Subject: Tracked robot for our rescue school

Hello,

We train mine-rescue teams in a disused gallery, which is free of gas. We need a remote-controlled tracked robot with a camera and a small jointed arm with a gripper. It goes in ahead of the trainees, shows them the way and brings back samples. With our partner schools we would take ten a year, at no more than 20,000 euros each, one-off costs included.

It travels in a van locker, so packed up it must stay within 950 mm long, 480 mm wide and 500 mm high. Two people carry it, so 32 kg is the limit.

The gallery has a 35 degree stair with 160 mm risers, and the robot must climb it. On the level we want at least 0.5 m/s. It will come down on loose stones; the hull should take twice the robot's weight on a single stone. Expect dust, drips and rain, but no wading.

The arm must hold 1 kg at full stretch, and pick up sample tubes up to 50 mm across from the floor beside the robot. The driver should see both the way ahead and what the gripper is doing.

An exercise lasts an hour. Batteries must be changed on site without opening the electronics, and our chargers are for 24 V lithium-ion packs. One stop control on the robot must cut every drive. If power fails on the stair, the robot must stay where it is and the arm must not sink.

Our workshop has a lathe, a small mill and a drill press. We would like to make the parts that wear ourselves, or buy them from stock.

Could you send us a proposal?

Kind regards,
Head of workshop

---

**What the stair asks**

I size everything for the 32 kg limit, 314 N. At 35 degrees the tracks must pull 314 × sin 35 = 180 N. The nosings lie 160 / sin 35 = 279 mm apart, so a straight run of 558 mm always has two under it.

One long pair of tracks could do that, with 558 mm between axles. But skid steering gets heavy. With friction of 0.7 and tracks 268 mm apart, a turn on the spot takes about 9.5 N m a track, against 7.5 N m at 440 mm. A 160 mm riser also stands well above an axle at 92 mm, so a plain track only pushes at its face. I therefore take a 440 mm wheelbase and add a pair of tracked flippers on the front axle, 201 mm between centres. Turned down in line they lengthen the run to 638 mm, and raised they hook over the first step.

Each track has a 150 W right-angle gear motor of 6.3 N m at 150 rpm and a 2 to 1 spur pair. That gives 12 N m at 75 rpm. The 26-tooth T20 wheel moves 520 mm a turn, so the speed is 0.65 m/s and two tracks pull 2 × 12 / 0.083 = 290 N.

The flipper belts must keep pace with the tracks. A 52-tooth T10 pulley also moves 520 mm a turn, so I screw it to the track's drive shaft beside the front wheel and need no extra gears. HDPE rails and skids back the belts where a nosing presses between the wheels.

**One shaft for both flippers**

Separate flipper motors would let each side move alone, but cost a second motor, worm and amplifier. I use one 20 mm stainless shaft through the hollow track shafts. Half the weight on the tips asks for 157 × 0.201 = 32 N m. A 4.5 N m motor with a 40 to 1 worm stage at one-third efficiency gives 60 N m; I rate it at 45. A friction clutch slips at 70 N m. That puts 48 MPa into the shaft, which has a 10 mm bore, before the keyways. Under these only 1.5 mm of wall is left, which makes about 70,000 / (2 × 165 × 1.5) = 141 MPa before the notch. Its fatigue life has to be worked out; a smaller bore would help.

**An arm that stays up**

The nose is full of flipper drive and camera post, so the arm stands at the tail, clear of the forward view. The upper arm is 272 mm long, and the fingertips reach 273 mm beyond the elbow.

Planetary joints would need a brake each. Worm stages waste two-thirds of the power, but with a 4.8 degree lead they hold wherever friction exceeds about 0.08. Base, shoulder and elbow share one bought 30-tooth bronze wheel, one output shaft and one cover, which helps the price.

- Shoulder: 1 kg at 532 mm plus about 3 kg of arm makes 13 N m. The 2 N m motor gives 2 × 30 / 3 = 20.
- Base: with the robot tilted 35 degrees, the arm's weight asks for about 8 N m; it is rated at 10.
- Elbow: about 3 N m against 6.
- Wrist: 1 kg held 50 mm off centre takes 0.5 N m, against 1.
- Fingers: 3.6 N m each at 117 mm is 31 N, so friction of 0.5 on two jaws carries 31 N against 10. Notched jaws with rubber pads centre a tube.

The joint shafts run in pairs of 6804 bearings. The three worms run in angular contact pairs, which take their thrust.

**A hull for stones and rain**

At ten a year a mould or casting pattern would eat into 20,000 euros, so nothing that we make is cast or moulded. The side plates carry the bearings, rails and battery boxes. A bent sheet box would need doublers at each of these, so I mill them from 8 mm 7075, pocketed to 1.5 mm between the screws. Milled nose and tail plates tie them together.

The belly is 1.5 mm 7075 sheet on six cross ribs, at most 77 mm apart. A stone brings 628 N. On one 6 × 12 mm rib spanning 170 mm that is 26.7 N m on 144 mm³, or 185 MPa, against about 275 for 6061. Between ribs, a strip 77 mm wide sees about 420 MPa; 7075 yields near 500, while 5052 would dent. The price is four 45 degree bends with a 6 mm inside radius. At four times the thickness T6 may crack, so the sheet must be bent freshly quenched and then aged.

Deck cover and battery boxes are bent 5052, which folds tightly. The wheels are turned PA6 with milled teeth. Nylon creeps under screw heads, so on the four track wheels the screws clamp 8 mm metal sleeves under a ring. At the 24 N m peak each sleeve pushes on the nylon with 24 / 0.0325 / 6 = 123 N. Arm cases are milled 6061, worms turned 42CrMo4, and the drive gears hobbed.

**Power and cables**

Two 24 V, 5 Ah packs sit in side boxes inside the track loops. Each box comes off by four screws, and its pack pulls straight off a docking plug. Behind each plug a limiter lets packs of unlike charge work side by side. The stop button opens a contactor that feeds the tracks, flippers, arm and dome camera. Gear motors, amplifiers, computer, dome camera, belts and bearings are bought.

Four of the arm's five driver boards hang from the cap of an upright can on the turret; the base's is in the hull. Most arm cables run outside and unplug at M12 sockets, so a damaged one is changed without opening the hull. They can also snag, so their loops at the joints need a guide.

**Putting it together**

Clutch and worm wheel go on the flipper shaft first. Each side is built complete on its plate and slid over that shaft. Tail and nose plates follow, then the belly pan with the electronics on it. Next the tracks are tensioned and the flippers fitted. The deck closes the hull, and the arm goes on last. For a belt change the rear axle slides 21 mm forward, which frees the track's guide rib; the flipper tip slides in 13 mm for the same purpose.

**Check against the email**

Three changes aren't in the model yet; the gripper camera, a holder for the cable loop and a guide for the arm's cables hold up its release.

- Packed size: met. With flippers folded back, aerial down and arm forward it is about 822 mm from dome to base motor, 420 mm over the flipper hub caps and 450 mm to the shoulder motor's cap, against 950, 480 and 500.
- Mass: to be weighed. My budget is 25 kg, but the pieces add up to nearer 29.
- Stair: pull and length are met on paper; the climb is to be tested. Whether it tips back has to be worked out first. At the foot of the stair the base motor clears the floor by about 25 mm, but the slack cable loop behind the tail would rub on it, which is a miss. It needs a holder that lifts it and still gives enough cable for the base to turn 150 degrees each way; that has to be worked out.
- Speed: met, 0.65 m/s against 0.5.
- Stone: ribs met by calculation; the sheet has the smaller margin and is to be tested. With five ribs it would span 123 mm at the front, where the same strip would see 420 × 123 / 77 = 671 MPa and dent. The sixth rib splits that into 58 and 65 mm, which makes 420 × 65 / 77 = 355 MPa at most.
- 1 kg at full stretch: met, 13 N m of 20 at the shoulder.
- Picking up from the floor: met narrowly. The fingertips reach 7 mm below floor level with the upper arm laid over to one end of its swing. At the other end they stop 55 mm short.
- 50 mm tubes: met, the pads open to 59 mm.
- Sight: the way ahead is met. The gripper near the floor is missed, since the dome leans forward and can't look down behind itself. A small camera on the forearm must watch the jaws, at the cost of one more lead along the arm and a third socket in the tail, since the turret's feed carries no video. Its place, and the lead's way past the joints, have to be worked out.
- Remote control: by the computer's wireless link. Its range in the gallery is to be tested, and the driver's console has still to be chosen.
- One hour: to be tested. 240 Wh allows a mean of 240 W.
- Battery change and 24 V: met, provided that your chargers stop at 29.4 V for seven cells (do they?) and that the flippers aren't parked folded back, where they cover the front of the battery boxes. Flat packs can't move them, so the computer warns the driver at 24.5 V, or 3.5 V a cell. Five seconds of the 150 W flipper motor, more than it takes to swing them clear, use only 0.2 Wh.
- Stop: met. On the computer's 12 V the dome's own small pan and tilt drives would stay live, so the dome has a 12 V converter of its own behind the contactor. Its 6 W take 6 / 12 = 0.5 A of the converter's 1 A. A stop also blacks out the picture.
- Power failure: to be tested on the stair. The arm's worms hold it at ordinary friction, and the track motors' power-off brakes must each hold about 0.15 N m at the motor. The wrist has neither worm nor brake; if its gearhead doesn't hold an off-centre load, it needs a brake.
- Dust and rain: gaskets and sealant close the joints between plates, pan and deck, to be tested. The flipper shaft's bushes have no seals and would let water into the hull, so each track shaft has an O-ring in its bore, to be tested with the rest. It lies inboard of the outer bush, as the flipper hub runs against that bush from outside. The edges of the flipper shaft's keyways and circlip grooves are rounded with a stone, or they would cut the ring as it slides on.
- Wearing parts: partly met. Wheels, skids and rails suit your machines, and bearings are stock sizes; belts with their cleats and bronze worm wheels have to be ordered, and drive gears need a hobbing shop. Would a spare set of these with each robot suit you?
- Price: not costed; that must be done before release. Stock material without moulds, the shared joint parts and the single flipper drive serve it.

Two more points remain. The arm has no slip clutches, so a hard knock goes into the bronze teeth; the knock that they stand is still to be calculated. The flippers only move together.

design.py (build123d, millimetres) builds the pieces and their assembly, and ends with product, the parts list, where each made piece names the folder of its shop programs. Its other words: bodies: what moves as one, the first standing still; joins: how the copies of a body hold; joints: a tree, each at 0 in the pose drawn; stops: copies that meet at the end of a range; couples: gears, screws, belts and cables; cables: drawn only; order: each copy with the way it comes from, and how far; show: about six seconds of the product at work; yearly: how many are made in a year; spec: the ratings, loads, sizes and flows of such a product; drives: what moves each axis; tools: tool points with their payload. Part 1 of 5:

FILE: design.py
"""Tracked rescue robot: two main tracks, a pair of tracked flippers, a dome camera and a four-axis arm with a gripper.
The flippers are at the front (-x). OUT sizes are distances from the hull's middle plane."""

import math
from collections import defaultdict
from functools import cache

from build123d import *


# ---- Standard parts
PITCH = {2.5: 0.45, 3: 0.5, 4: 0.7, 5: 0.8, 6: 1, 8: 1.25}
CLEAR = {2.5: 2.9, 3: 3.4, 4: 4.5, 5: 5.5, 6: 6.6, 8: 9}
CAP_HEAD = {2.5: 4.5, 3: 5.5, 4: 7, 5: 8.5, 6: 10, 8: 13}
HEX_HEAD = {4: (7, 2.8), 5: (8, 3.5)}  # ISO 4017: flats, height
BEARINGS = {"6000": (10, 26, 8), "7902": (15, 28, 7), "6804": (20, 32, 7), "6904": (20, 37, 9), "6004": (20, 42, 12), "6907": (35, 55, 10)}
THRUST_BEARING = (5, 12, 4)  # F5-12M
SHAFT_CLIPS = {10: (9.6, 1, 3.3), 20: (19, 1.2, 4), 35: (33, 1.5, 5.6)}  # DIN 471: groove, thickness, lug
BORE_CLIPS = {26: (27.2, 1.2, 4.7), 42: (44.5, 1.75, 5.9)}  # DIN 472
KEY, KEY_SEAT, KEY_HUB = 6, 3.5, 2.8  # DIN 6885, 6 x 6
MOTOR_KEYS = {8: (3, 1.4), 6: (2, 1)}  # DIN 6885, by the shaft: width, depth in the hub
LEAD = 0.5  # lead-in chamfer
SLIP, WHEEL_SLIP = 0.04, 0.1  # off the diameter of a spigot, and of a nylon wheel's pilot
NIP, END_FLOAT = 0.01, 0.15  # a bearing's interference (k5, M7), and a shaft's play along its axis
DOWEL_HOLE, PIVOT_HOLE = 2.98, 4.98  # for m6 dowels of 3 and 5
PIN_TIGHT, PIN_EASY = 3.98, 4.02  # for an m6 dowel of 4: where it is pressed in, and in the piece that it locates
SOCKET_PLAY = 0.05  # a keyed motor shaft floats in its socket

# ---- Tracks
AXLE_Z, WHEELBASE = 92, 440
TRACK_PITCH, TRACK_TEETH, TRACK_W, TRACK_OUT = 20, 26, 70, 134  # T20 belt
TRACK_TOOTH, TRACK_GAP = (10.15, 6.5, 5), (12.6, 7.2, 5.8, 3.2)  # wide, narrow, high, corner radius
TRACK_RIB, TRACK_CLEAT = (13, 6.5), (7, 4)  # K13 guide rib
WHEEL_R, TRACK_BACK, CLEATS = 81.3, 4, 35
WEB, WHEEL_BORE, WHEEL_PCD, WHEEL_SCREWS = 6, 52, 65, 6
WHEEL_SLEEVE, CLAMP_RING, RING_T = 8, (53, 75), 3  # the wheel screws clamp metal sleeves, which drive the nylon as dowels
WHEEL_HOLE, WHEEL_HOLE_R, HUB_D, WHEEL_PILOT = 10, 53, 78, (WHEEL_BORE - WHEEL_SLIP) / 2

# ---- Flippers
FLIPPER_ANGLE, FLIPPER_L = 120, 201.4  # from the rearward horizontal; centres of an 810 mm belt
BELT_PITCH, TIP_TEETH, BELT_W, BELT_IN = 10, 28, 35, 173  # T10 belt
FLIPPER_TEETH = TRACK_TEETH * TRACK_PITCH // BELT_PITCH  # 52: flipper belt and track both run 520 mm a turn
BELT_TOOTH, BELT_GAP = (5.3, 3.5, 2.5), (6.8, 4.2, 3.2, 1.6)
BELT_RIB, BELT_CLEAT, BELT_BACK, BELT_TIP, BELT_CLEATS = (6, 4), (6, 4), 3, 8, 20
FLIPPER_R, TIP_R, TIP_W, RIB_WAY = 81.8, 43.6, 28, 8
PLATE_T, FLIPPER_HUB_D, TIP_HUB_D = 6, 88, 52
FLIPPER_HOLE, FLIPPER_HOLE_R, FLIPPER_HOLES, FLIPPER_WEB = 26, 58, 8, 5
BELT_MID, TIP_IN = BELT_IN + BELT_W / 2, BELT_IN + BELT_W - TIP_W
PLATE_IN, RIM_W = BELT_MID - PLATE_T / 2, (BELT_W - RIB_WAY) / 2  # the plate lies under the belt's guide rib, between a driving pulley and an idle wheel
PULLEY_IN, FLIPPER_WHEEL_IN = TRACK_OUT + WEB / 2, BELT_MID + RIB_WAY / 2
PULLEY_NECK, PULLEY_WALL, PULLEY_FLOOR = 84, 4, 9
SLOPE = math.degrees(math.asin((FLIPPER_R - TIP_R) / FLIPPER_L))  # of the belt's runs
SKID_FROM, SKID_TO, SKID_W, SKID_OUT = 73, 148, 30, FLIPPER_R - 3
SKID_IN, PLATE_EDGE, SKID_SCREWS = SKID_OUT - 30, SKID_OUT - 13, [(x, SKID_OUT - 21) for x in (92, 135)]
TIP_TRAVEL, TIP_CLAMP, TONGUE, NOTCH, JACK_L = (13, 5), (134, 12.5), 12, 90, 30  # inward it frees the belt's rib, outward it tensions
SHAFT_D, SHAFT_END = 20, 208
HUB_PCD, HUB_FLANGE, HUB_PILOT, HUB_IN, HUB_END = 42, (52, 10), 28, 148.7, 196

# ---- Hull
HULL_IN, SIDE_T, SHEET = 85, 8, 1.5
HULL_OUT = HULL_IN + SIDE_T
NOSE, TAIL, FLOOR, TOP, NOSE_RAKE, TAIL_RAKE = -62, 482, 36, 170, 36, 32
CROSS_T, NOSE_END, TAIL_START = 10, 42, 414
DECK_X, DECK_W, DECK_Z, DECK_SKIRT, DECK_LIP = (0, 444), 191, 191.5, 23, 11
DECK_SCREWS = [(x, y) for x in (17, 428) for y in (-58, 58)]
BREAKER, TOGGLE, STOP_BUTTON, CHARGE_SOCKET, AERIAL = (88, 6), (112, 18), (144, 26), (144, -37), (14, 79)
LAMPS = [(171, -45 + 14 * k) for k in range(7)]
RIB_X, RIB, CHARGE_FUSE, GASKET_T = 162, (168, 10, 1), (100, -46), 4  # under the deck
COAMING = DECK_Z - SHEET - GASKET_T  # side, nose and tail plates rise to one level rim under the deck's gasket
PAN_BEND, PAN_RIB, PAN_RIB_PITCH = 4 * SHEET, (6, 2 * HULL_IN + 8, 12), 77  # cross ribs lead a blow on the belly into the side plates
BATTERY_PLAY, BATTERY_SEAL, BATTERY_PAD = 0.8, 2, 14  # the foam as squeezed
DOCK_NOSE, DOCK_REACH, DOCK_FLANGE, DOCK_HOOD, DOCK_PITCH = (8, 16), 8, (16, 34, 3), (10, 16, 6), 25  # the plug that a battery is pushed onto
LIMITER_X, LIMITER, LIMITER_PITCH = 186, (40, 20, 13), 30  # lets batteries of unlike charge work side by side
BOX_X, BOX_L, BOX_H, BOX_DEPTH, BOX_T, BOX_TAB, BOX_GAP = 228, 216, 83, 67, 1.2, 16, 0.5
RAIL_L, RAIL_W, RAIL_IN, RAIL_OUT, RAIL_SCREW, RAIL_SLEEVE = 200, 30, 42, 75.8, (80, 49.5), 10
AXLE_TRAVEL, AXLE_TONGUE, AXLE_PILOT, TENSION_Z = (-21, 4), (18, 26, 3.5), 12, 9  # forward it frees the belt's rib, back it tensions
HOUSING_D, HOUSING_PCD = 62, 74
DRIVE_M, DRIVE_GEAR, DRIVE_PINION, DRIVE_DROP = 1.5, 64, 32, 11.25
DRIVE_C = DRIVE_M * (DRIVE_GEAR + DRIVE_PINION) / 2
MOTOR_X, MOTOR_Y = DRIVE_C * math.cos(math.radians(DRIVE_DROP)), -DRIVE_C * math.sin(math.radians(DRIVE_DROP))
MOTOR_OUT, HEAD, HEAD_PCD, BRIDGE_SCREW = 62, 52, 44, (12, 33)
TRAY_X, TRAY_L, TRAY_W, TRAY_Z = 328, 166, 156, FLOOR + PAN_RIB[2]
AMPLIFIERS, CONTACTOR, BUS_BAR, COMPUTER = [(-40, y) for y in (-56, -27, 2)], (-62, 50), (-24, 48), (42, 0)
MAIN_BOARD, MAIN_HOLES, AXIS_BOARD_D, AXIS_HOLES, BOARD_T, BOARD_GAP = (72, 84), (62, 74), 50, 40, 1.6, 15

# ---- Camera
POST_X, POST_D, POST_L, CAMERA_TILT, CAMERA_PLATE = -31, 25, 134, 16, 3
DOME_D, DOME_H, BUBBLE_R, BUBBLE_Z, DOME_PCD = 134, 56, 49, 44, 96

# ---- Worm stages: module, wheel teeth, worm pitch diameter, wheel width
ARM_SET, FLIPPER_SET, FINGER_SET = (1.5, 30, 18, 14), (2, 40, 24, 18), (1, 20, 10, 8)
CENTRES, FLIPPER_CENTRES, FINGER_CENTRES = ((m * z + d) / 2 for m, z, d, _ in (ARM_SET, FLIPPER_SET, FINGER_SET))
CASE_R, CASE_L, CASE_H, CAVITY, WORM_SEAT, CASE_SEAT, WORM_BORE = 31, 35, 21, 50, 27, 32 - NIP, 28.01
BRACKET_L, BRACKET_W, FLIPPER_SEAT = 43, 42, 35
COVER_R, COVER_ANGLES = 28, (45, 135, 195, 345)
FLANGE_D, FLANGE_FACE, FLANGE_SCREW, PILOT_D = 46, 27, 12, 16
ADAPTER_L, NECK_L, BELL_L, SOCKET_L, MOUNT_SCREW, NECK_PCD = 12, 37, 35, 32, 17, 39
MOTOR_PCD, ELBOW_PCD, WRIST_PCD, GRIP_PCD = 36, 28, 22, 17

# ---- Arm
YAW_X, BASE_Z, YAW_WORM_Z, BASE_SCREW, BASE_FLANGE = 483, 196, 229, (29, 59), (66, 8)
RISER_SCREW = ((-24, 42), (-7, 42))
TURRET_T, SHOULDER_X, ARM_X, DRIVER_AT = 6, 503, 589, (-1, 62)
TURRET_Z = YAW_WORM_Z + FLANGE_FACE
SHOULDER_Z = TURRET_Z + TURRET_T + CASE_L
CAN_D, CAN_L, YAW_CAN_D, YAW_CAN_L, CAN_WALL, CAN_THREAD, CAP_T, NECK_D = 58, 110, 50, 131, 2, 7, 4, 32
CAN_LAP, CAN_PLAY, CAN_SCREW, CAN_ANGLES = 8, 0.1, 4.5, (65, 205, 295)  # a motor's can slides onto its spigot; three screws, unevenly spaced, set its outlet
MOTOR_PORT, MOTOR_PLUG, MOTOR_PLUG_IN, YAW_OUTLET_ANGLE = (9, 90), (5, 14, 9), 4, 45  # an arm motor's socket, from its axis and its face, lies in line with that outlet
DRIVER_L, DRIVER_FLOOR, WEEP_HOLE, HANGER_L, STACK_ANGLE = 115, 6, 2, 30, 35  # the boards hang from the driver can's cap
ELBOW_SEAM = (1, 0.5)  # wide, deep
TUBE_D, TUBE_WALL, ROOT_L, ROOT_PAD, UPPER_ARM = 42, 2, 40, 29, 272
SHOULDER_ANGLE, ELBOW_ANGLE = 26, 120
FOREARM_X = ARM_X + FLANGE_FACE + ROOT_PAD
FOREARM = (-72, 12, 23, 51)  # tail, motor face, rear bearing, mouth
WRIST_SPACER_L, WRIST_STOP, WRIST_RANGE = 12, 12.5, 165  # between the bearings; the reach of the stop pin; degrees each way
PALM_AT, PIVOT, PALM_W, PALM_GAP, BRIDGE = 117, 26, 34, 25.4, (43, 49)
FINGER_L, FINGER_T, FINGER_GAP, KNUCKLE_R, JAW_L, JAW_T, JAW_IN, PAD_T = 130, 6, 13, 14, 26, 10, 10, 2
JAW_VEE, PAD_SPAN = 20, (2, 12.4)  # a notch for round loads, with a pad on each flank
FINGER_PINS = ((5.6, 0), (109, -4), (125, -4))
PALM_SCREW = (6, 15)


# ---- Outlines and cutters

def corners(points):
    """A closed outline as (point, arc middle or None) pairs. A third number chamfers that corner, or rounds it if negative."""
    out = []
    for before, here, after in zip(points[-1:] + points[:-1], points, points[1:] + points[:1]):
        size, p = here[2] if len(here) > 2 else 0, Vector(here[:2])
        if not size:
            out.append((p, None))
            continue
        a, b = (Vector(before[:2]) - p).normalized(), (Vector(after[:2]) - p).normalized()
        half = math.radians(a.get_angle(b)) / 2
        back = size if size > 0 else -size / math.tan(half)
        middle = None if size > 0 else p + (a + b).normalized() * (-size / math.sin(half) + size)
        out += [(p + a * back, None), (p + b * back, middle)]
    return out


def outline(points):
    ends = corners(list(points))
    edges = [Edge.make_three_point_arc(a, mid, b) if mid else Edge.make_line(a, b) for (a, _), (b, mid) in zip(ends[-1:] + ends[:-1], ends) if (a - b).length > 1e-6]
    face = Face(Wire(edges))
    return face if face.normal_at().Z > 0 else -face


def half_section(points):
    """(radius, z) points as a face to revolve about Z."""
    return Plane.XZ * outline(points)


def spun(points):
    return Solid.revolve(half_section(points), 360, Axis.Z)


def bent(path, thickness, radius):
    """The section of a sheet that lies to the right of a path of sharp corners, bent with that inner radius."""
    path, near, far = [Vector(p) for p in path], [], []
    for k, p in enumerate(path):
        a, b = (p - path[k - 1] if k else path[1] - p).normalized(), (path[k + 1] - p if k < len(path) - 1 else p - path[k - 1]).normalized()
        turn, across = a.cross(b).Z, Vector(a.Y + b.Y, -a.X - b.X) * (thickness / (1 + a.dot(b)))
        radii = (0, 0) if abs(turn) < 1e-9 else (-radius, -radius - thickness)[:: 1 if turn > 0 else -1]
        near.append((p.X, p.Y, radii[0]))
        far.append((p.X + across.X, p.Y + across.Y, radii[1]))
    return outline(near + far[::-1])


def keyed(width, length, play=0):
    """A plug's section, with two corners cut off so that it enters one way only."""
    x, y = width / 2 + play, length / 2 + play
    return outline([(-x, -y, -1), (x, -y, -1), (x, y, width / 4), (-x, y, width / 4)])


def face_at(origin, normal=(0, 0, 1), x=None):
    return Location(Plane(origin, x_dir=x, z_dir=normal))


def spots(points, z=0, way=1):
    return [face_at((x, y, z), (0, 0, way), (1, 0, 0)) for x, y in points]


def ring(diameter, count, start=0):
    return [(diameter / 2 * math.cos(a), diameter / 2 * math.sin(a)) for a in (math.radians(start + 360 * k / count) for k in range(count))]


def four(x, y, middle=(0, 0)):
    return [(middle[0] + i * x, middle[1] + j * y) for i in (-1, 1) for j in (-1, 1)]


def radial(radius, z, angles=(0,)):
    return [Rot(0, 0, a) * face_at((radius, 0, z), (1, 0, 0), (0, 0, 1)) for a in angles]


def cut(tool, places):
    add([place * tool for place in places], mode=Mode.SUBTRACT)


def hole(d, depth, point=False):
    """Cutters stand on the face that they enter and point to -z."""
    return spun([(0, 0), (d / 2, 0), (d / 2, -depth), (0, -depth - 0.3 * d * point)])


def tapped(d, depth):
    core, end = (d - PITCH[d]) / 2, depth + 3 * PITCH[d]
    return spun([(0, 0), (d / 2, 0), (d / 2, -depth), (core, -depth), (core, -end), (0, -end - 0.6 * core)])


def sunk(d, depth):
    """For an ISO 10642 head, flush."""
    head, r = 1.12 * d, CLEAR[d] / 2
    return spun([(0, 0), (head, 0), (r, r - head), (r, -depth), (0, -depth)])


def counterbored(d, sink, depth):
    head, r = math.ceil(CAP_HEAD[d] + 0.5) / 2 if d != 4 else 3.75, CLEAR[d] / 2
    return spun([(0, 0), (head, 0), (head, -sink), (r, -sink), (r, -depth), (0, -depth)])


def seat(*steps, lead=LEAD):
    """A stepped bore, (diameter, depth) from its mouth, with a lead-in."""
    points, top = [(0, 0), (steps[0][0] / 2 + lead, 0)], -lead
    for d, depth in steps:
        points += [(d / 2, top), (d / 2, -depth)]
        top = -depth
    return spun(points + [(0, top)])


def groove(d, z, clips, way=1):
    """A circlip's groove in a half section that runs along +z (way 1) or -z. The clip lies from z to z + thickness."""
    floor, t, _ = clips[d]
    return [(d / 2, z - 0.05), (floor / 2, z - 0.05), (floor / 2, z + t + 0.05), (d / 2, z + t + 0.05)][::way]


def nipped(profile, d, way):
    """A half section whose bearing seat of that diameter is made tight: way 1 on a shaft, -1 in a bore."""
    return [(p[0] + way * NIP / 2, *p[1:]) if p[0] == d / 2 else p for p in profile]


def key_seat(d, z0, z1, width=KEY, depth=KEY_SEAT):
    """An end-milled keyway along a shaft on Z, open to +Y."""
    slot = outline([(x, y, -width / 2 + 1e-9) for x, y in ((-width / 2, z0), (width / 2, z0), (width / 2, z1), (-width / 2, z1))])
    return Solid.extrude(Pos(0, d / 2 - depth) * (Plane.XZ * slot), (0, depth + 1, 0))


def keyway(d, z0, z1, width=KEY, depth=KEY_HUB):
    """A hub's broached keyway, toward +Y."""
    return Solid.make_box(width, d / 2 + depth, z1 - z0, Plane((-width / 2, 0, z0)))


def motor_keyway(d, mouth, end, outside):
    """Cutters for a blind keyway toward +X in a motor shaft's socket, and for the hole that the slotting tool runs out in."""
    width, depth = MOTOR_KEYS[d]
    return [Rot(0, 0, -90) * keyway(d, *sorted((mouth, end)), width, depth), radial(outside, end)[0] * hole(width + 1, outside - 1)]


def involute(module, teeth, backlash, phase):
    """A 20 degree involute wheel with the middle of a tooth at that angle."""
    pitch, angle = module * teeth / 2, math.radians(20)
    base, root, tip = pitch * math.cos(angle), pitch - 1.25 * module, pitch + module
    half = lambda r: (math.pi * module / 2 - backlash) / (2 * pitch) + math.tan(angle) - angle - math.tan(a := math.acos(min(base / r, 1))) + a
    at = lambda r, a: Vector(r * math.cos(a), r * math.sin(a))
    low, step, edges = max(base, root), 2 * math.pi / teeth, []
    radii = [low + (tip - low) * f for f in (0, 0.12, 0.35, 0.65, 1)]
    for k in range(teeth):
        c = math.radians(phase) + k * step
        for way in (-1, 1):
            edges.append(Edge.make_spline([at(r, c + way * half(r)) for r in radii]))
            if low > root:
                edges.append(Edge.make_line(at(root, c + way * half(low)), at(low, c + way * half(low))))
        edges.append(Edge.make_three_point_arc(at(tip, c - half(tip)), at(tip, c), at(tip, c + half(tip))))
        edges.append(Edge.make_three_point_arc(at(root, c + half(low)), at(root, c + step / 2), at(root, c + step - half(low))))
    face = Face(Wire(edges))
    return face if face.normal_at().Z > 0 else -face


def spur_teeth(module, teeth, z0, z1, phase=0):
    return Solid.extrude(Pos(0, 0, z0) * involute(module, teeth, BACKLASH * module, phase), (0, 0, z1 - z0))


def worm_gap(worm_set, outer):
    """The room that a right-hand worm sweeps between two teeth of its wheel, lofted through sections across the face. It opens toward +X."""
    module, teeth, d, width = worm_set
    pitch, lead, tip = module * teeth / 2, math.pi * module, d / 2 + 1.2 * module
    sections = []
    for z in ((width / 2 + 0.1) * k / 3 for k in range(-3, 4)):
        root = pitch + d / 2 - math.sqrt(tip**2 - z**2)

        def swept(radius, h, way):
            """The angle to which the thread's flank at height h reaches at that radius."""
            y = pitch + d / 2 - h
            flank = lead / 4 + WORM_BACKLASH / 2 - (math.hypot(y, z) - d / 2) * math.tan(math.radians(20)) + way * lead * math.atan2(z, y) / math.tau
            return flank / pitch + abs(math.acos(min(h / radius, 1)) - math.sqrt(max(radius**2 - h**2, 0)) / pitch)

        radii = [root + (outer + 0.3 - root) * f for f in (0.03, 0.2, 0.4, 0.6, 0.8, 1)]
        low, high = ([Vector(r * math.cos(a), way * r * math.sin(a), z) for r in radii for a in [max(swept(r, root + (r - root) * k / 20, way) for k in range(21))]] for way in (-1, 1))
        sections.append(Wire([Edge.make_spline(low), Edge.make_line(low[-1], high[-1]), Edge.make_spline(high[::-1]), Edge.make_line(high[0], low[0])]))
    return Solid.make_loft(sections)


def worm_groove(worm_set, reach):
    """Turns of a right-hand 40 degree groove; its middle passes +X at z = 0."""
    module, _, d, _ = worm_set
    lead, root, top = math.pi * module, d / 2 - 1.2 * module, d / 2 + module + 0.2
    half = lambda r: lead / 4 + (r - d / 2) * math.tan(math.radians(20))
    turn = Solid.sweep(half_section([(root, -half(root)), (top, -half(top)), (top, half(top)), (root, half(root))]), Wire([Edge.make_helix(lead, lead, d / 2)]), is_frenet=True)
    count = math.ceil(reach / lead + 0.5)
    return [Pos(0, 0, k * lead) * turn for k in range(-count, count)]


def pulley_gaps(radius, teeth, gap, z0, z1, phase):
    wide, narrow, deep, corner = gap
    flare = wide / 2 + (wide - narrow) / 2 / deep
    one = Solid.extrude(Pos(0, 0, z0) * outline([(radius + 1, -flare), (radius + 1, flare), (radius - deep, narrow / 2, -corner), (radius - deep, -narrow / 2, -corner)]), (0, 0, z1 - z0))
    return [Rot(0, 0, phase + 360 * k / teeth) * one for k in range(teeth)]


def belt_station(along, r1, r2, centres, lift):
    """The place on a belt's pitch line, clockwise from where it leaves wheel 1; X points outward, from the land lift inside that line."""
    a = math.asin((r1 - r2) / centres)
    run, arc = centres * math.cos(a), r2 * (math.pi - 2 * a)
    if along < run:
        middle, r, angle, ahead = 0, r1, math.pi / 2 - a, along
    elif along < run + arc:
        middle, r, angle, ahead = centres, r2, math.pi / 2 - a - (along - run) / r2, 0
    elif along < 2 * run + arc:
        middle, r, angle, ahead = centres, r2, a - math.pi / 2, along - run - arc
    else:
        middle, r, angle, ahead = 0, r1, a - math.pi / 2 - (along - 2 * run - arc) / r1, 0
    return Pos(middle, 0) * Rot(0, 0, math.degrees(angle)) * Pos(r - lift, -ahead)


def loop(r1, r2, centres):
    """The outline round two wheels on the X axis."""
    a = math.asin((r1 - r2) / centres)
    p, q = Vector(r1 * math.sin(a), r1 * math.cos(a)), Vector(centres + r2 * math.sin(a), r2 * math.cos(a))
    low = lambda v: Vector(v.X, -v.Y)
    return Face(Wire([Edge.make_line(low(p), low(q)), Edge.make_three_point_arc(low(q), (centres + r2, 0), q), Edge.make_line(q, p), Edge.make_three_point_arc(p, (-r1, 0), low(p))]))


BACKLASH, WORM_BACKLASH = 0.08, 0.15  # of the module; in millimetres


# ---- Hull

HULL_PATH = [(NOSE, TOP), (NOSE, FLOOR + NOSE_RAKE), (NOSE + NOSE_RAKE, FLOOR), (TAIL - TAIL_RAKE, FLOOR), (TAIL, FLOOR + TAIL_RAKE), (TAIL, TOP)]
PAN_SCREWS = [((NOSE, z), (-1, 0)) for z in (104, 150)] + [((x, FLOOR), (0, -1)) for x in (-10, 44, *range(120, TAIL - TAIL_RAKE, PAN_RIB_PITCH))] + [((TAIL, 140), (1, 0))]
NOSE_SCREWS, TAIL_SCREWS = (-50, 30), (428, 456, 473)
NOSE_PINS, TAIL_PINS, PIN_DEEP, PIN_PROUD = (-57, 23), (442,), 8, 6  # dowels hold the side plates in line and take the flipper worm's thrust
BRIDGE_PINS = [(0, j * BRIDGE_SCREW[1]) for j in (-1, 1)]
RAIL_HOLES = [(i * RAIL_SCREW[0], RAIL_SCREW[1]) for i in (-1, 0, 1)]
RAIL_SCREWS = [(BOX_X + x, j * y) for j in (-1, 1) for x, y in RAIL_HOLES]
BOX_SCREWS = four((BOX_L + BOX_TAB) / 2 + 1, 25)
EDGE = HULL_OUT - SIDE_T / 2
REAR_SOCKETS, SOCKET_HOLE = [(-62, 118), (-38, 118)], 12.2
PAN_RIBS, PAN_RIB_HOLES = [32] + [TRAY_X + k * PAN_RIB_PITCH for k in range(-3, 2)], [(0, j * (TRAY_W / 2 - 4.5)) for j in (-1, 1)]  # the foremost stands clear of the drive gears
TRAY_SCREWS = [(k * PAN_RIB_PITCH, y) for k in (-1, 0, 1) for _, y in PAN_RIB_HOLES]
DOCK_SCREWS, LIMITER_SCREWS = ring(DOCK_PITCH, 2, 90), ring(LIMITER_PITCH, 2)
SIDE_SCREWS = ring(HOUSING_PCD, 6) + four(*BRIDGE_SCREW, (MOTOR_X, MOTOR_Y)) + [(BOX_X + x, y) for x, y in BOX_SCREWS]
PAN_HOLES = [face_at((x, z - AXLE_Z, SIDE_T / 2), (*way, 0)) for (x, z), way in PAN_SCREWS]
TOP_HOLES, TOP_PINS = ([face_at((x, TOP - AXLE_Z, SIDE_T / 2), (0, 1, 0)) for x in row] for row in (NOSE_SCREWS + TAIL_SCREWS, NOSE_PINS + TAIL_PINS))
TENSION_HOLE = face_at((TAIL, TENSION_Z, SIDE_T / 2), (1, 0, 0))
SIDE_POCKETS = [(-44, 18, 40, 73), (-57, -37, 19, 35), (-57, -43, -17, 6), (36, 142, 31, 73), (47, 142, 31, 89), (147, 309, 55, 89), (314, 409, 31, 89), (414, 464, 20, 58), (45, 86, -38, 10), (91, 145, -19, 19), (118, 145, -40, 26),
                (150, 219, -40, 0), (150, 219, 4, 44), (237, 306, -40, 0), (237, 306, 4, 44), (311, 338, -40, 26), (352, 377, -40, 26), (382, 462, -40, -20)]  # every screw keeps the plate's full thickness
SIDE_FLOOR, CORNER, RIB_NOTCH, BUSH_HOLE = 1.5, 3.2, (13, 4.5), 8
SEAM_GAP, CROSS_BEVEL = 0.2, 2.5  # nose and tail plate clear the side plates' step and its round corner
SIDE_TOP = [(TAIL_START - SEAM_GAP, TOP, -CORNER), (TAIL_START - SEAM_GAP, COAMING, 0), (NOSE_END + SEAM_GAP, COAMING, 0), (NOSE_END + SEAM_GAP, TOP, -CORNER)]


def pockets(boxes, radius=6.5):
    """Round-cornered faces, each from x0, x1, y0, y1."""
    return [outline([(x0, y0, -radius), (x1, y0, -radius), (x1, y1, -radius), (x0, y1, -radius)]) for x0, x1, y0, y1 in boxes]


@cache
def make_right_side_plate():
    with BuildPart() as plate:
        with BuildSketch():
            add(outline([(x, z - AXLE_Z, -PAN_BEND * (z < TOP)) for x, z in HULL_PATH] + [(x, z - AXLE_Z, r) for x, z, r in SIDE_TOP]))
            with Locations((BOX_X, 0)):
                RectangleRounded(DOCK_NOSE[0] + 2, DOCK_NOSE[1] + 2, CORNER, mode=Mode.SUBTRACT)
            with Locations((WHEELBASE + sum(AXLE_TRAVEL) / 2, 0)):
                RectangleRounded(AXLE_TRAVEL[1] - AXLE_TRAVEL[0] + AXLE_TONGUE[0] + 0.4, AXLE_TONGUE[1] + 0.2, AXLE_TONGUE[2], mode=Mode.SUBTRACT)
        extrude(amount=SIDE_T)
        with BuildSketch(Plane.XY.offset(SIDE_FLOOR)):
            add(pockets(SIDE_POCKETS))
        extrude(amount=SIDE_T, mode=Mode.SUBTRACT)
        with BuildSketch(Plane.XY.offset(SIDE_T)):
            with Locations(*[(x, FLOOR - AXLE_Z) for x in PAN_RIBS]):
                RectangleRounded(RIB_NOTCH[0], 2 * PAN_RIB[2], CORNER)
        extrude(amount=-RIB_NOTCH[1], mode=Mode.SUBTRACT)
        cut(hole(HOUSING_D, SIDE_T), spots([(0, 0)], SIDE_T))
        cut(hole(4, SIDE_T), spots(SIDE_SCREWS, SIDE_T))
        cut(hole(5, SIDE_T), spots(RAIL_SCREWS, SIDE_T))
        cut(hole(PIN_TIGHT, SIDE_T), spots([(MOTOR_X + x, MOTOR_Y + y) for x, y in BRIDGE_PINS], SIDE_T))
        cut(hole(3, SIDE_T), spots([(BOX_X + x, y) for x, y in DOCK_SCREWS] + [(LIMITER_X + x, RAIL_SCREW[1] + y) for x, y in LIMITER_SCREWS], SIDE_T))
        cut(tapped(4, 10), PAN_HOLES)
        cut(tapped(4, 12), TOP_HOLES)
        cut(hole(PIN_TIGHT, PIN_DEEP + 1, True), TOP_PINS)
        cut(hole(CLEAR[4], TAIL - WHEELBASE), [TENSION_HOLE])
    return plate.part


@cache
def make_left_side_plate():
    with BuildPart() as plate:
        add(make_right_side_plate())
        mirror(about=Plane.XY.offset(SIDE_T / 2), mode=Mode.REPLACE)
    return plate.part


@cache
def make_belly_pan():
    with BuildPart() as pan:
        extrude(Plane.XZ * bent(HULL_PATH, SHEET, PAN_BEND), amount=HULL_OUT, both=True)
        cut(hole(CLEAR[4], SHEET), [face_at((x, y, z), (-i, 0, -k)) for (x, z), (i, k) in PAN_SCREWS + [((TAIL, AXLE_Z + TENSION_Z), (1, 0))] for y in (-EDGE, EDGE)])
        cut(hole(SOCKET_HOLE, SHEET), [face_at((TAIL, y, z), (-1, 0, 0)) for y, z in REAR_SOCKETS])
    return pan.part


@cache
def make_pan_rib():
    """Bonded across the belly pan; its ends bear in the side plates' notches. The rear three carry the electronics tray."""
    with BuildPart() as rib:
        with BuildSketch():
            Rectangle(*PAN_RIB[:2])
        extrude(amount=PAN_RIB[2])
        cut(tapped(3, 8), spots(PAN_RIB_HOLES, PAN_RIB[2]))
    return rib.part


POST_SCREWS, BRACKET_SCREWS, BRACKET_PINS = [(0, -7), (0, 7)], [(x, y) for x in (-10, 20) for y in (-12, 12)], [(5, -16), (5, 16)]
READER_SCREWS, CAMERA_GLAND, AERIAL_HOLE = [(-10, 38), (10, 38)], (-16, -36), 6
NOSE_POCKETS, POCKET_FLOOR = [(-58, -18, 24, 82), (-13, 7, 46, 82), (-58, -24, -82, -24), (-19, 9, -82, -44), (-7, 36, -40, -24), (15, 36, 24, 52)], 2.5  # underneath


def cross_plate(outer, inner):
    """A plate across the hull between these two x, with the gasket's rim along its inner edge."""
    with BuildPart() as plate:
        extrude(outline([(outer, -HULL_OUT, -3), (inner, -HULL_OUT), (inner, HULL_OUT), (outer, HULL_OUT, -3)]), amount=CROSS_T)
        chamfer(plate.edges().sort_by_distance((inner, 0, 0))[0], CROSS_BEVEL)
        with BuildSketch(Plane.XY.offset(CROSS_T)):
            with Locations((inner + math.copysign(SIDE_T / 2, outer - inner), 0)):
                Rectangle(SIDE_T, 2 * HULL_OUT)
        extrude(amount=COAMING - TOP - CROSS_T)
    return plate.part


@cache
def make_nose_plate():
    with BuildPart() as plate:
        add(cross_plate(NOSE - SHEET, NOSE_END))
        with BuildSketch():
            add(pockets(NOSE_POCKETS))
        extrude(amount=CROSS_T - POCKET_FLOOR, mode=Mode.SUBTRACT)
        cut(hole(CLEAR[4], CROSS_T), spots([(x, y) for x in NOSE_SCREWS for y in (-EDGE, EDGE)], CROSS_T))
        cut(counterbored(5, 5.2, CROSS_T), spots(BRACKET_SCREWS, CROSS_T))
        cut(sunk(5, CROSS_T), spots([(POST_X + x, y) for x, y in POST_SCREWS], 0, -1))
        cut(hole(4, CROSS_T), spots(DECK_SCREWS[:2], CROSS_T))
        cut(hole(3, CROSS_T), spots(READER_SCREWS, CROSS_T))
        cut(hole(BUSH_HOLE, CROSS_T), spots([CAMERA_GLAND], CROSS_T))
        cut(hole(AERIAL_HOLE, CROSS_T), spots([AERIAL], CROSS_T))
        cut(hole(PIN_EASY, PIN_PROUD + 1, True), spots([(x, y) for x in NOSE_PINS for y in (-EDGE, EDGE)] + BRACKET_PINS, 0, -1))
    return plate.part


RISER_SCREWS = [(x, s * y) for x, y in RISER_SCREW for s in (-1, 1)]
TAIL_POCKETS, THIN_BUSH_HOLE = [(419, 450, -50, 50), (436, 478, 54, 82), (436, 478, -82, -54)], 5
SENSOR_WAY, SENSOR_HOLE = (466, 0), 10  # passes the base sensor's plug


@cache
def make_tail_plate():
    with BuildPart() as plate:
        add(cross_plate(TAIL + SHEET, TAIL_START))
        with BuildSketch():
            add(pockets(TAIL_POCKETS))
        extrude(amount=CROSS_T - POCKET_FLOOR, mode=Mode.SUBTRACT)
        cut(hole(SENSOR_HOLE, CROSS_T), spots([SENSOR_WAY], CROSS_T))
        cut(hole(PIN_EASY, PIN_PROUD + 1, True), spots([(x, y) for x in TAIL_PINS for y in (-EDGE, EDGE)], 0, -1))
        cut(hole(CLEAR[4], CROSS_T), spots([(x, y) for x in TAIL_SCREWS for y in (-EDGE, EDGE)], CROSS_T))
        cut(hole(4, CROSS_T), spots(DECK_SCREWS[2:], CROSS_T))
        cut(hole(6, CROSS_T), spots([(YAW_X + x, y) for x, y in RISER_SCREWS], CROSS_T))
    return plate.part


DECK_L, DECK_MID = DECK_X[1] - DECK_X[0], sum(DECK_X) / 2
DECK_HOLES = [(CLEAR[4], DECK_SCREWS), (6.2, [TOGGLE, AERIAL]), (16.2, [STOP_BUTTON, CHARGE_SOCKET]), (5.2, LAMPS)]
BREAKER_CUT = (17, 34)


@cache
def make_deck_cover():
    """Its top lies on z = 0."""
    with BuildPart() as deck:
        across = [(-DECK_W / 2, -DECK_SKIRT), (-DECK_W / 2, 0), (DECK_W / 2, 0), (DECK_W / 2, -DECK_SKIRT)]
        along = [(-DECK_L / 2, -DECK_LIP), (-DECK_L / 2, 0), (DECK_L / 2, 0), (DECK_L / 2, -DECK_LIP)]
        extrude(Plane.YZ * bent(across, SHEET, SHEET), amount=DECK_L / 2 - 2 * SHEET, both=True)
        extrude(Plane.XZ * bent(along, SHEET, SHEET), amount=DECK_W / 2 - 2 * SHEET, both=True)
        for d, points in DECK_HOLES:
            cut(hole(d, SHEET), spots([(x - DECK_MID, y) for x, y in points]))
        with Locations((BREAKER[0] - DECK_MID, BREAKER[1], -SHEET / 2)):
            Box(*BREAKER_CUT, SHEET, mode=Mode.SUBTRACT)
    return deck.part


@cache
def make_deck_rib():
    """Stiffens the deck beside the stop button."""
    length, size, wall = RIB
    with BuildPart() as rib:
        with BuildSketch(Plane.XZ):
            Rectangle(size, size)
            Rectangle(size - 2 * wall, size - 2 * wall, mode=Mode.SUBTRACT)
        extrude(amount=length / 2, both=True)
    return rib.part


@cache
def make_side_box():
    """Its tabs lie on z = 0, against the side plate."""
    x, y, t = BOX_L / 2, BOX_H / 2, BOX_T
    with BuildPart() as box:
        along = [(-x - BOX_TAB, t), (-x, t), (-x, BOX_DEPTH), (x, BOX_DEPTH), (x, t), (x + BOX_TAB, t)]
        extrude(Plane.XZ * bent(along, t, t), amount=y - 2 * t, both=True)
        extrude(Plane.YZ * bent([(-y, BOX_GAP), (-y, BOX_DEPTH), (y, BOX_DEPTH), (y, BOX_GAP)], t, t), amount=x - 2 * t, both=True)
        cut(hole(CLEAR[4], t), spots(BOX_SCREWS, t))
    return box.part


@cache
def make_belt_rail():
    """Holds the belt against a stair's edge, beside its guide rib. It stands on three metal sleeves, which take the screws' pull."""
    x = RAIL_L / 2
    with BuildPart() as rail:
        with BuildSketch():
            add(outline([(-x, RAIL_IN), (x, RAIL_IN), (x, RAIL_OUT - 8, -4), (x - 22, RAIL_OUT, -30), (22 - x, RAIL_OUT, -30), (-x, RAIL_OUT - 8, -4)]))
            with Locations(*[(i * RAIL_SCREW[0] / 2, (RAIL_IN + RAIL_OUT) / 2 - 0.5) for i in (-1, 1)]):
                SlotOverall(62, 24, mode=Mode.SUBTRACT)
        extrude(amount=RAIL_W)
        cut(hole(RAIL_SLEEVE + 0.2, RAIL_W), spots(RAIL_HOLES, RAIL_W))
    return rail.part


TRAY_HOLES = [(x + i * 30, y) for x, y in AMPLIFIERS for i in (-1, 1)] + [(CONTACTOR[0], CONTACTOR[1] + j * 9) for j in (-1, 1)] + [(BUS_BAR[0], BUS_BAR[1] + j * 18) for j in (-1, 1)] + four(28, 58, COMPUTER)
TRAY_WINDOW = (44, 104, 8)  # under the computer


@cache
def make_electronics_tray():
    with BuildPart() as tray:
        with BuildSketch():
            RectangleRounded(TRAY_L, TRAY_W + 4, 4)
            with Locations(COMPUTER):
                RectangleRounded(*TRAY_WINDOW, mode=Mode.SUBTRACT)
        extrude(amount=SHEET)
        cut(hole(CLEAR[3], SHEET), spots(TRAY_SCREWS + TRAY_HOLES, SHEET))
    return tray.part


# ---- Track drive

HOUSING_L, HOUSING_SEAT = 36, (55 - NIP) / 2
BEARING_HOUSING = [(HOUSING_SEAT, 0, LEAD), (HOUSING_D / 2 - SLIP / 2, 0, LEAD), (HOUSING_D / 2 - SLIP / 2, SIDE_T), (42, SIDE_T, LEAD), (42, SIDE_T + 5, LEAD), (31.5, SIDE_T + 5), (31.5, HOUSING_L, LEAD),
                   (HOUSING_SEAT, HOUSING_L, LEAD), (HOUSING_SEAT, HOUSING_L - 10), (25.5, HOUSING_L - 10), (25.5, 10), (HOUSING_SEAT, 10)]  # two 6907 bearings


@cache
def make_bearing_housing():
    with BuildPart() as housing:
        revolve(half_section(BEARING_HOUSING), Axis.Z)
        cut(hole(CLEAR[4], 5), spots(ring(HOUSING_PCD, 6), SIDE_T + 5))
    return housing.part


WEB_IN = TRACK_OUT - WEB / 2 - HULL_IN  # the wheel's web, from the hull's inner face
GEAR_HUB, PILOT_END, DRIVE_END = 16, WEB_IN + WEB + 5, WEB_IN + WEB + PULLEY_FLOOR + 1
SEAL_AT = DRIVE_END - 15 - 2.4  # a shoulder in the bore; an O-ring lies between it and the outer bush
DRIVE_KEY_SEAT, GEAR_SEAT, DRIVE_CLIP = (1 - GEAR_HUB, -1), 34.92 / 2, -GEAR_HUB - END_FLOAT - SHAFT_CLIPS[35][1]
DRIVE_SHAFT = nipped([(11.5, -GEAR_HUB - 4.5, LEAD), (GEAR_SEAT, -GEAR_HUB - 4.5, LEAD), *[(min(r, GEAR_SEAT), z) for r, z in groove(35, DRIVE_CLIP, SHAFT_CLIPS)], (GEAR_SEAT, -0.8), (17.5, -0.3),
               (17.5, HOUSING_L), (20.5, HOUSING_L), (20.5, WEB_IN - 6), (HUB_D / 2, WEB_IN - 6, LEAD),
               (HUB_D / 2, WEB_IN, LEAD), (WHEEL_PILOT, WEB_IN), (WHEEL_PILOT, PILOT_END, LEAD), (16, PILOT_END), (16, DRIVE_END, LEAD), (11.5, DRIVE_END, LEAD),
               (11.5, SEAL_AT), (SHAFT_D / 2 + 0.5, SEAL_AT), (SHAFT_D / 2 + 0.5, 11.5 - GEAR_HUB), (11.5, 11.5 - GEAR_HUB)], 35, 1)  # hollow, round the flipper shaft


@cache
def make_drive_shaft():
    with BuildPart() as shaft:
        revolve(half_section(DRIVE_SHAFT), Axis.Z)
        cut(hole(5, 6), spots(ring(WHEEL_PCD, WHEEL_SCREWS), WEB_IN))
        add(key_seat(35, *DRIVE_KEY_SEAT), mode=Mode.SUBTRACT)
    return shaft.part


def rim_r(module, teeth):
    return module * (teeth / 2 + 1)


DRIVE_GEAR_BLANK = [(17.5, 0, LEAD), (rim_r(DRIVE_M, DRIVE_GEAR), 0), (rim_r(DRIVE_M, DRIVE_GEAR), 10), (23.5, 10), (23.5, GEAR_HUB, LEAD), (17.5, GEAR_HUB, LEAD)]
DRIVE_GEAR_HOLES = ring(67, 8, 22.5)


def gear(blank, teeth, root):
    """A toothed rim on the blank's core, which reaches to just under the roots."""
    core = [(min(p[0], root - 0.3), *p[1:]) for p in blank]
    bore = min(p[0] for p in blank)
    revolve(half_section(core), Axis.Z)
    add(teeth - Solid.make_cylinder((bore + root) / 2, 200, Plane((0, 0, -100))))


@cache
def make_drive_gear():
    with BuildPart() as wheel:
        gear(DRIVE_GEAR_BLANK, spur_teeth(DRIVE_M, DRIVE_GEAR, 0, 10), DRIVE_M * (DRIVE_GEAR / 2 - 1.25))
        cut(hole(16, 10), spots(DRIVE_GEAR_HOLES, 10))
        add(keyway(35, 0, GEAR_HUB), mode=Mode.SUBTRACT)
    return wheel.part


PINION_BLANK = [(6, 0, LEAD), (rim_r(DRIVE_M, DRIVE_PINION), 0), (rim_r(DRIVE_M, DRIVE_PINION), 10.5), (11, 10.5), (11, 16, LEAD), (6, 16, LEAD)]
PINION_SET, PINION_KEY, PINION_HOLES = radial(11, 13.2)[0], (4, 1.8), ring(30, 8, 22.5)


@cache
def make_drive_pinion():
    with BuildPart() as pinion:
        gear(PINION_BLANK, spur_teeth(DRIVE_M, DRIVE_PINION, 0, 10.5, 180 / DRIVE_PINION), DRIVE_M * (DRIVE_PINION / 2 - 1.25))
        cut(hole(7, 10.5), spots(PINION_HOLES, 10.5))
        add(keyway(12, 0, 16, *PINION_KEY), mode=Mode.SUBTRACT)
        cut(hole(3, 6), [PINION_SET])
    return pinion.part


BRIDGE_H = HULL_IN - MOTOR_OUT


@cache
def make_motor_bridge():
    """Stands the track motor off the side plate, over its pinion."""
    with BuildPart() as bridge:
        with BuildSketch():
            RectangleRounded(40, 2 * BRIDGE_SCREW[1] + 10, 3)
        extrude(amount=BRIDGE_H)
        with Locations((0, 0, 5 + BRIDGE_H / 2)):
            Box(50, 2 * BRIDGE_SCREW[1] - 10, BRIDGE_H, mode=Mode.SUBTRACT)
        cut(hole(26, 5), spots([(0, 0)], 5))
        cut(sunk(4, 5), spots(ring(HEAD_PCD - 4, 4, 45), 5))
        cut(hole(CLEAR[4], BRIDGE_H), spots(four(*BRIDGE_SCREW), BRIDGE_H))
        cut(hole(PIN_EASY, PIN_PROUD + 1, True), spots(BRIDGE_PINS, BRIDGE_H))
    return bridge.part


HALF = TRACK_W / 2
MAIN_WHEEL = [(WHEEL_BORE / 2, -WEB / 2, LEAD), (70, -WEB / 2, 3), (73, -HALF, LEAD), (WHEEL_R, -HALF), (WHEEL_R, -8), (WHEEL_R - 7.5, -8), (WHEEL_R - 7.5, 8), (WHEEL_R, 8), (WHEEL_R, HALF),
              (73, HALF, LEAD), (70, WEB / 2, 3), (WHEEL_BORE / 2, WEB / 2, LEAD)]


@cache
def make_main_wheel():
    with BuildPart() as wheel:
        revolve(half_section(MAIN_WHEEL), Axis.Z)
        add(pulley_gaps(WHEEL_R, TRACK_TEETH, TRACK_GAP, -HALF - 1, HALF + 1, 90), mode=Mode.SUBTRACT)
        cut(hole(WHEEL_SLEEVE, WEB), spots(ring(WHEEL_PCD, WHEEL_SCREWS), WEB / 2))
        cut(hole(WHEEL_HOLE, WEB), spots(ring(2 * WHEEL_HOLE_R, WHEEL_SCREWS), WEB / 2))
    return wheel.part


@cache
def make_clamp_ring():
    """Lies on the sleeves, under the wheel screws' heads, and keeps the nylon against its flange."""
    with BuildPart() as clamp:
        with BuildSketch():
            Circle(CLAMP_RING[1] / 2)
            Circle(CLAMP_RING[0] / 2, mode=Mode.SUBTRACT)
        extrude(amount=RING_T)
        cut(hole(CLEAR[5], RING_T), spots(ring(WHEEL_PCD, WHEEL_SCREWS), RING_T))
    return clamp.part


REAR_FLANGE = WEB / 2 + 7
HUB_CROWN, HUB_PLUG = (16.5, 18), 14  # the axle's bolt goes in, and is reached, through a plugged hole
REAR_HUB = nipped([(21, -17, LEAD), (WHEEL_PILOT, -17, LEAD), (WHEEL_PILOT, WEB / 2), (HUB_D / 2, WEB / 2, LEAD), (HUB_D / 2, REAR_FLANGE, 1.5), (24.5, REAR_FLANGE), (24.5, 15), (20.5, HUB_CROWN[1]),
            (HUB_PLUG / 2, HUB_CROWN[1]), (HUB_PLUG / 2, HUB_CROWN[0]), (18.5, HUB_CROWN[0]), (18.5, 12), (21, 12), *groove(42, -13.75, BORE_CLIPS, -1)], 42, -1)  # two 6004 bearings


@cache
def make_rear_hub():
    with BuildPart() as hub:
        revolve(half_section(REAR_HUB), Axis.Z)
        cut(hole(5, REAR_FLANGE - WEB / 2), spots(ring(WHEEL_PCD, WHEEL_SCREWS), REAR_FLANGE))
    return hub.part


AXLE_SEAT = TRACK_OUT - 12 - HULL_OUT
BOLT_SEAT, AXLE_END = AXLE_SEAT + 15, AXLE_SEAT + 27
REAR_AXLE = [(CLEAR[8] / 2, -2.5), (AXLE_PILOT / 2 - SLIP / 2, -2.5, LEAD), (AXLE_PILOT / 2 - SLIP / 2, 0), (23, 0, LEAD), (23, 4, LEAD), (13, 4, -2), (13, AXLE_SEAT), (10, AXLE_SEAT), *groove(20, AXLE_SEAT + 24, SHAFT_CLIPS),
             (10, AXLE_END, LEAD), (7, AXLE_END, LEAD), (7, BOLT_SEAT), (CLEAR[8] / 2, BOLT_SEAT)]  # an M8 bolt through it clamps it to the side plate from outside


@cache
def make_rear_axle():
    with BuildPart() as axle:
        revolve(half_section(REAR_AXLE), Axis.Z)
    return axle.part


SLIDER, SLIDER_SHIFT, SLIDER_TOP = (80, 40, 4), -4, SIDE_T - 0.3
SLIDER_SEAL, SLIDER_CORD, SLIDER_GROOVE = (71, 33, 8), 2, (2.8, 1.5)  # the middle line of a 60 x 2 O-ring; its groove's width and depth


@cache
def make_axle_slider():
    """The axle bolt's nut. Its tongue runs in the side plate's slot and has a hole for either side's tension screw. Its flange covers the slot over the whole travel, with an O-ring round it."""
    length, width, radius = SLIDER_SEAL
    with BuildPart() as slider:
        with BuildSketch():
            with Locations((SLIDER_SHIFT, 0)):
                RectangleRounded(*SLIDER[:2], 10)
        extrude(amount=-SLIDER[2])
        with BuildSketch():
            with Locations((SLIDER_SHIFT, 0)):
                for off, mode in ((SLIDER_GROOVE[0], Mode.ADD), (-SLIDER_GROOVE[0], Mode.SUBTRACT)):
                    RectangleRounded(length + off, width + off, radius + off / 2, mode=mode)
        extrude(amount=-SLIDER_GROOVE[1], mode=Mode.SUBTRACT)
        with BuildSketch():
            RectangleRounded(*AXLE_TONGUE)
        extrude(amount=SLIDER_TOP)
        cut(hole(8, SLIDER_TOP + SLIDER[2]), spots([(0, 0)], SLIDER_TOP))
        cut(seat((AXLE_PILOT, 2.5), lead=0.3), spots([(0, 0)], SLIDER_TOP))
        cut(hole(4, AXLE_TONGUE[0]), [face_at((AXLE_TONGUE[0] / 2, j * TENSION_Z, SIDE_T / 2), (1, 0, 0)) for j in (-1, 1)])
    return slider.part


# ---- Flippers

KEY_L, CLUTCH_KEY_L, HUB_KEY_AT = 25, 32, 172
END_CLIP = HUB_END + BEARINGS["6904"][2]
FLIPPER_SHAFT = [(5, -SHAFT_END, LEAD), (10, -SHAFT_END, LEAD), *groove(20, -END_CLIP - SHAFT_CLIPS[20][1], SHAFT_CLIPS), *groove(20, END_CLIP, SHAFT_CLIPS), (10, SHAFT_END, LEAD), (5, SHAFT_END, LEAD)]
SHAFT_KEYS = [(-HUB_KEY_AT, KEY_L), (-4, CLUTCH_KEY_L), (HUB_KEY_AT, KEY_L)]


@cache
def make_flipper_shaft():
    """The edges of its keyways and circlip grooves are rounded with a stone, so that the shaft seals slide on unharmed."""
    with BuildPart() as shaft:
        revolve(half_section(FLIPPER_SHAFT), Axis.Z)
        add([key_seat(SHAFT_D, z - length / 2, z + length / 2) for z, length in SHAFT_KEYS], mode=Mode.SUBTRACT)
    return shaft.part


HUB_SPAN = (HUB_IN - PLATE_IN, HUB_END - PLATE_IN)

FLIPPER_HUB = [(SHAFT_D / 2, HUB_SPAN[0], LEAD), (16, HUB_SPAN[0], LEAD), (16, -HUB_FLANGE[1], -2), (HUB_FLANGE[0] / 2, -HUB_FLANGE[1], LEAD), (HUB_FLANGE[0] / 2, 0, LEAD), (HUB_PILOT / 2 - SLIP / 2, 0),
               (HUB_PILOT / 2 - SLIP / 2, HUB_SPAN[1], LEAD), (SHAFT_D / 2, HUB_SPAN[1], LEAD)]


@cache
def make_flipper_hub():
    """Keyed to the flipper shaft, inside the flipper pulley. The flipper plate lies on z = 0."""
    with BuildPart() as hub:
        revolve(half_section(FLIPPER_HUB), Axis.Z)
        cut(hole(5, HUB_FLANGE[1]), spots(ring(HUB_PCD, 4, 45)))
        add(Rot(0, 0, -90) * keyway(SHAFT_D, *HUB_SPAN), mode=Mode.SUBTRACT)
    return hub.part


def on_run(along, across, side=1):
    """A point by the belt's straight run, in the flipper's coordinates."""
    a = math.radians(SLOPE)
    return along * math.cos(a) + across * math.sin(a), side * (across * math.cos(a) - along * math.sin(a))


PLATE_END, SPANNER_ROOM = 148, (113, 11.5)
PLATE_POCKET = [(30, 20, -4.5), (82, 8, -4.5), (82, 19, -4.5), (92, 30, -4.5), (78, 45, -4.5), (30, 36, -4.5)]  # on the inner face


@cache
def make_flipper_plate():
    """The tip arm's tongue slides in its notch, whose floor takes the jack screw."""
    x, y = SPANNER_ROOM
    edge = [(*on_run(68, PLATE_EDGE), -8), (*on_run(142, PLATE_EDGE), -5), (152, 24, -3), (PLATE_END, TONGUE / 2, -1), (x, TONGUE / 2, -1), (x, y, -3.5), (NOTCH, y, -3.5)]
    with BuildPart() as plate:
        with BuildSketch():
            add(outline([(-34, 34, -30)] + edge + [(x, -y, r) for x, y, r in edge[::-1]] + [(-34, -34, -30)]))
            with Locations(*[(TIP_CLAMP[0] + (TIP_TRAVEL[1] - TIP_TRAVEL[0]) / 2, j * TIP_CLAMP[1]) for j in (-1, 1)]):
                SlotCenterToCenter(sum(TIP_TRAVEL), CLEAR[5], mode=Mode.SUBTRACT)
        extrude(amount=PLATE_T)
        with BuildSketch():
            add([outline([(x, side * y, r) for x, y, r in PLATE_POCKET]) for side in (-1, 1)])
        extrude(amount=PLATE_T - POCKET_FLOOR, mode=Mode.SUBTRACT)
        cut(hole(HUB_PILOT, PLATE_T), spots([(0, 0)], PLATE_T))
        cut(sunk(5, PLATE_T), spots(ring(HUB_PCD, 4, 45), PLATE_T))
        cut(hole(5, PLATE_T), spots([on_run(*p, side) for p in SKID_SCREWS for side in (-1, 1)], PLATE_T))
    return plate.part


SKID_GROOVE, SKID_SLOT, SKID_CORNER = 2.5, PLATE_T + 0.2, (8, 15)


@cache
def make_belt_skid():
    """Sits astride the flipper plate's edge and backs the belt's straight run; one corner is cut away for the tip wheel. X runs along the belt from the skid's middle."""
    x, mid = (SKID_TO - SKID_FROM) / 2, (SKID_TO + SKID_FROM) / 2
    with BuildPart() as skid:
        extrude(outline([(-x, SKID_IN, -2), (x - SKID_CORNER[0], SKID_IN, -2), (x, SKID_IN + SKID_CORNER[1], -2), (x, SKID_OUT, -6), (-x, SKID_OUT, -6)]), amount=SKID_W / 2, both=True)
        with Locations((0, SKID_OUT, 0)):
            Box(2 * x + 2, 2 * SKID_GROOVE, RIB_WAY, mode=Mode.SUBTRACT)
        with Locations((0, SKID_IN, 0)):
            Box(2 * x + 2, 2 * (PLATE_EDGE - SKID_IN), SKID_SLOT, mode=Mode.SUBTRACT)
        cut(hole(CLEAR[5], SKID_W), spots([(p - mid, q) for p, q in SKID_SCREWS], SKID_W / 2))
    return skid.part


ARM_T, ARM_W, TONGUE_H, JACK_NUT = 7, 36, 8.5, 2.5
ARM_FOOT = (NOTCH + HEX_HEAD[5][1] + JACK_NUT + TIP_TRAVEL[0] + 0.5 - FLIPPER_L, PLATE_END - 2 - FLIPPER_L)
ARM_BACK = TIP_IN - 1 - ARM_T - PLATE_IN
ARM_CLAMPS = [(TIP_CLAMP[0] - FLIPPER_L, j * TIP_CLAMP[1]) for j in (-1, 1)]


@cache
def make_tip_arm():
    """Its foot slides on the flipper plate's inner face, z = 0, pushed out by a jack screw in its tongue. The tip axle stands at its origin."""
    start, end = ARM_FOOT
    with BuildPart() as arm:
        with BuildSketch(Plane.XY.offset(ARM_BACK)) as blank:
            Circle(TIP_HUB_D / 2)
            with Locations((start, 0)):
                RectangleRounded(-start, ARM_W, 3, align=(Align.MIN, Align.CENTER))
            fillet(blank.vertices().filter_by(lambda v: -TIP_HUB_D / 2 < v.X < -10), 8)
        extrude(amount=-ARM_BACK)
        with Locations((end, 0, ARM_BACK + ARM_T)):
            Box(100, 60, 20, align=(Align.MIN, Align.CENTER, Align.MIN), mode=Mode.SUBTRACT)
        with Locations((start, 0, 0)):
            Box(end - start, TONGUE - 0.2, TONGUE_H, align=(Align.MIN, Align.CENTER, Align.MIN))
        cut(hole(5, -ARM_BACK), spots(ARM_CLAMPS))
        cut(tapped(5, JACK_L - JACK_NUT + 0.5), [face_at((start, 0, PLATE_T / 2), (-1, 0, 0))])
        cut(sunk(6, ARM_T), spots([(0, 0)], ARM_BACK, -1))
    return arm.part


def flipper_rim(z):
    """Cuts the T10 gaps and the windows of a flipper wheel or pulley whose rim starts at z."""
    add(pulley_gaps(FLIPPER_R, FLIPPER_TEETH, BELT_GAP, z - 1, z + RIM_W + 1, 0), mode=Mode.SUBTRACT)
    cut(hole(FLIPPER_HOLE, FLIPPER_WEB), spots(ring(2 * FLIPPER_HOLE_R, FLIPPER_HOLES, 15), z + FLIPPER_WEB))


def dished_rim(z):
    return [(FLIPPER_R, z), (FLIPPER_R, z + RIM_W), (FLIPPER_R - 7, z + RIM_W, LEAD), (FLIPPER_R - 9.5, z + FLIPPER_WEB, 1)]


PULLEY_RIM, PULLEY_CUP = BELT_IN - PULLEY_IN, PULLEY_NECK / 2 - PULLEY_WALL
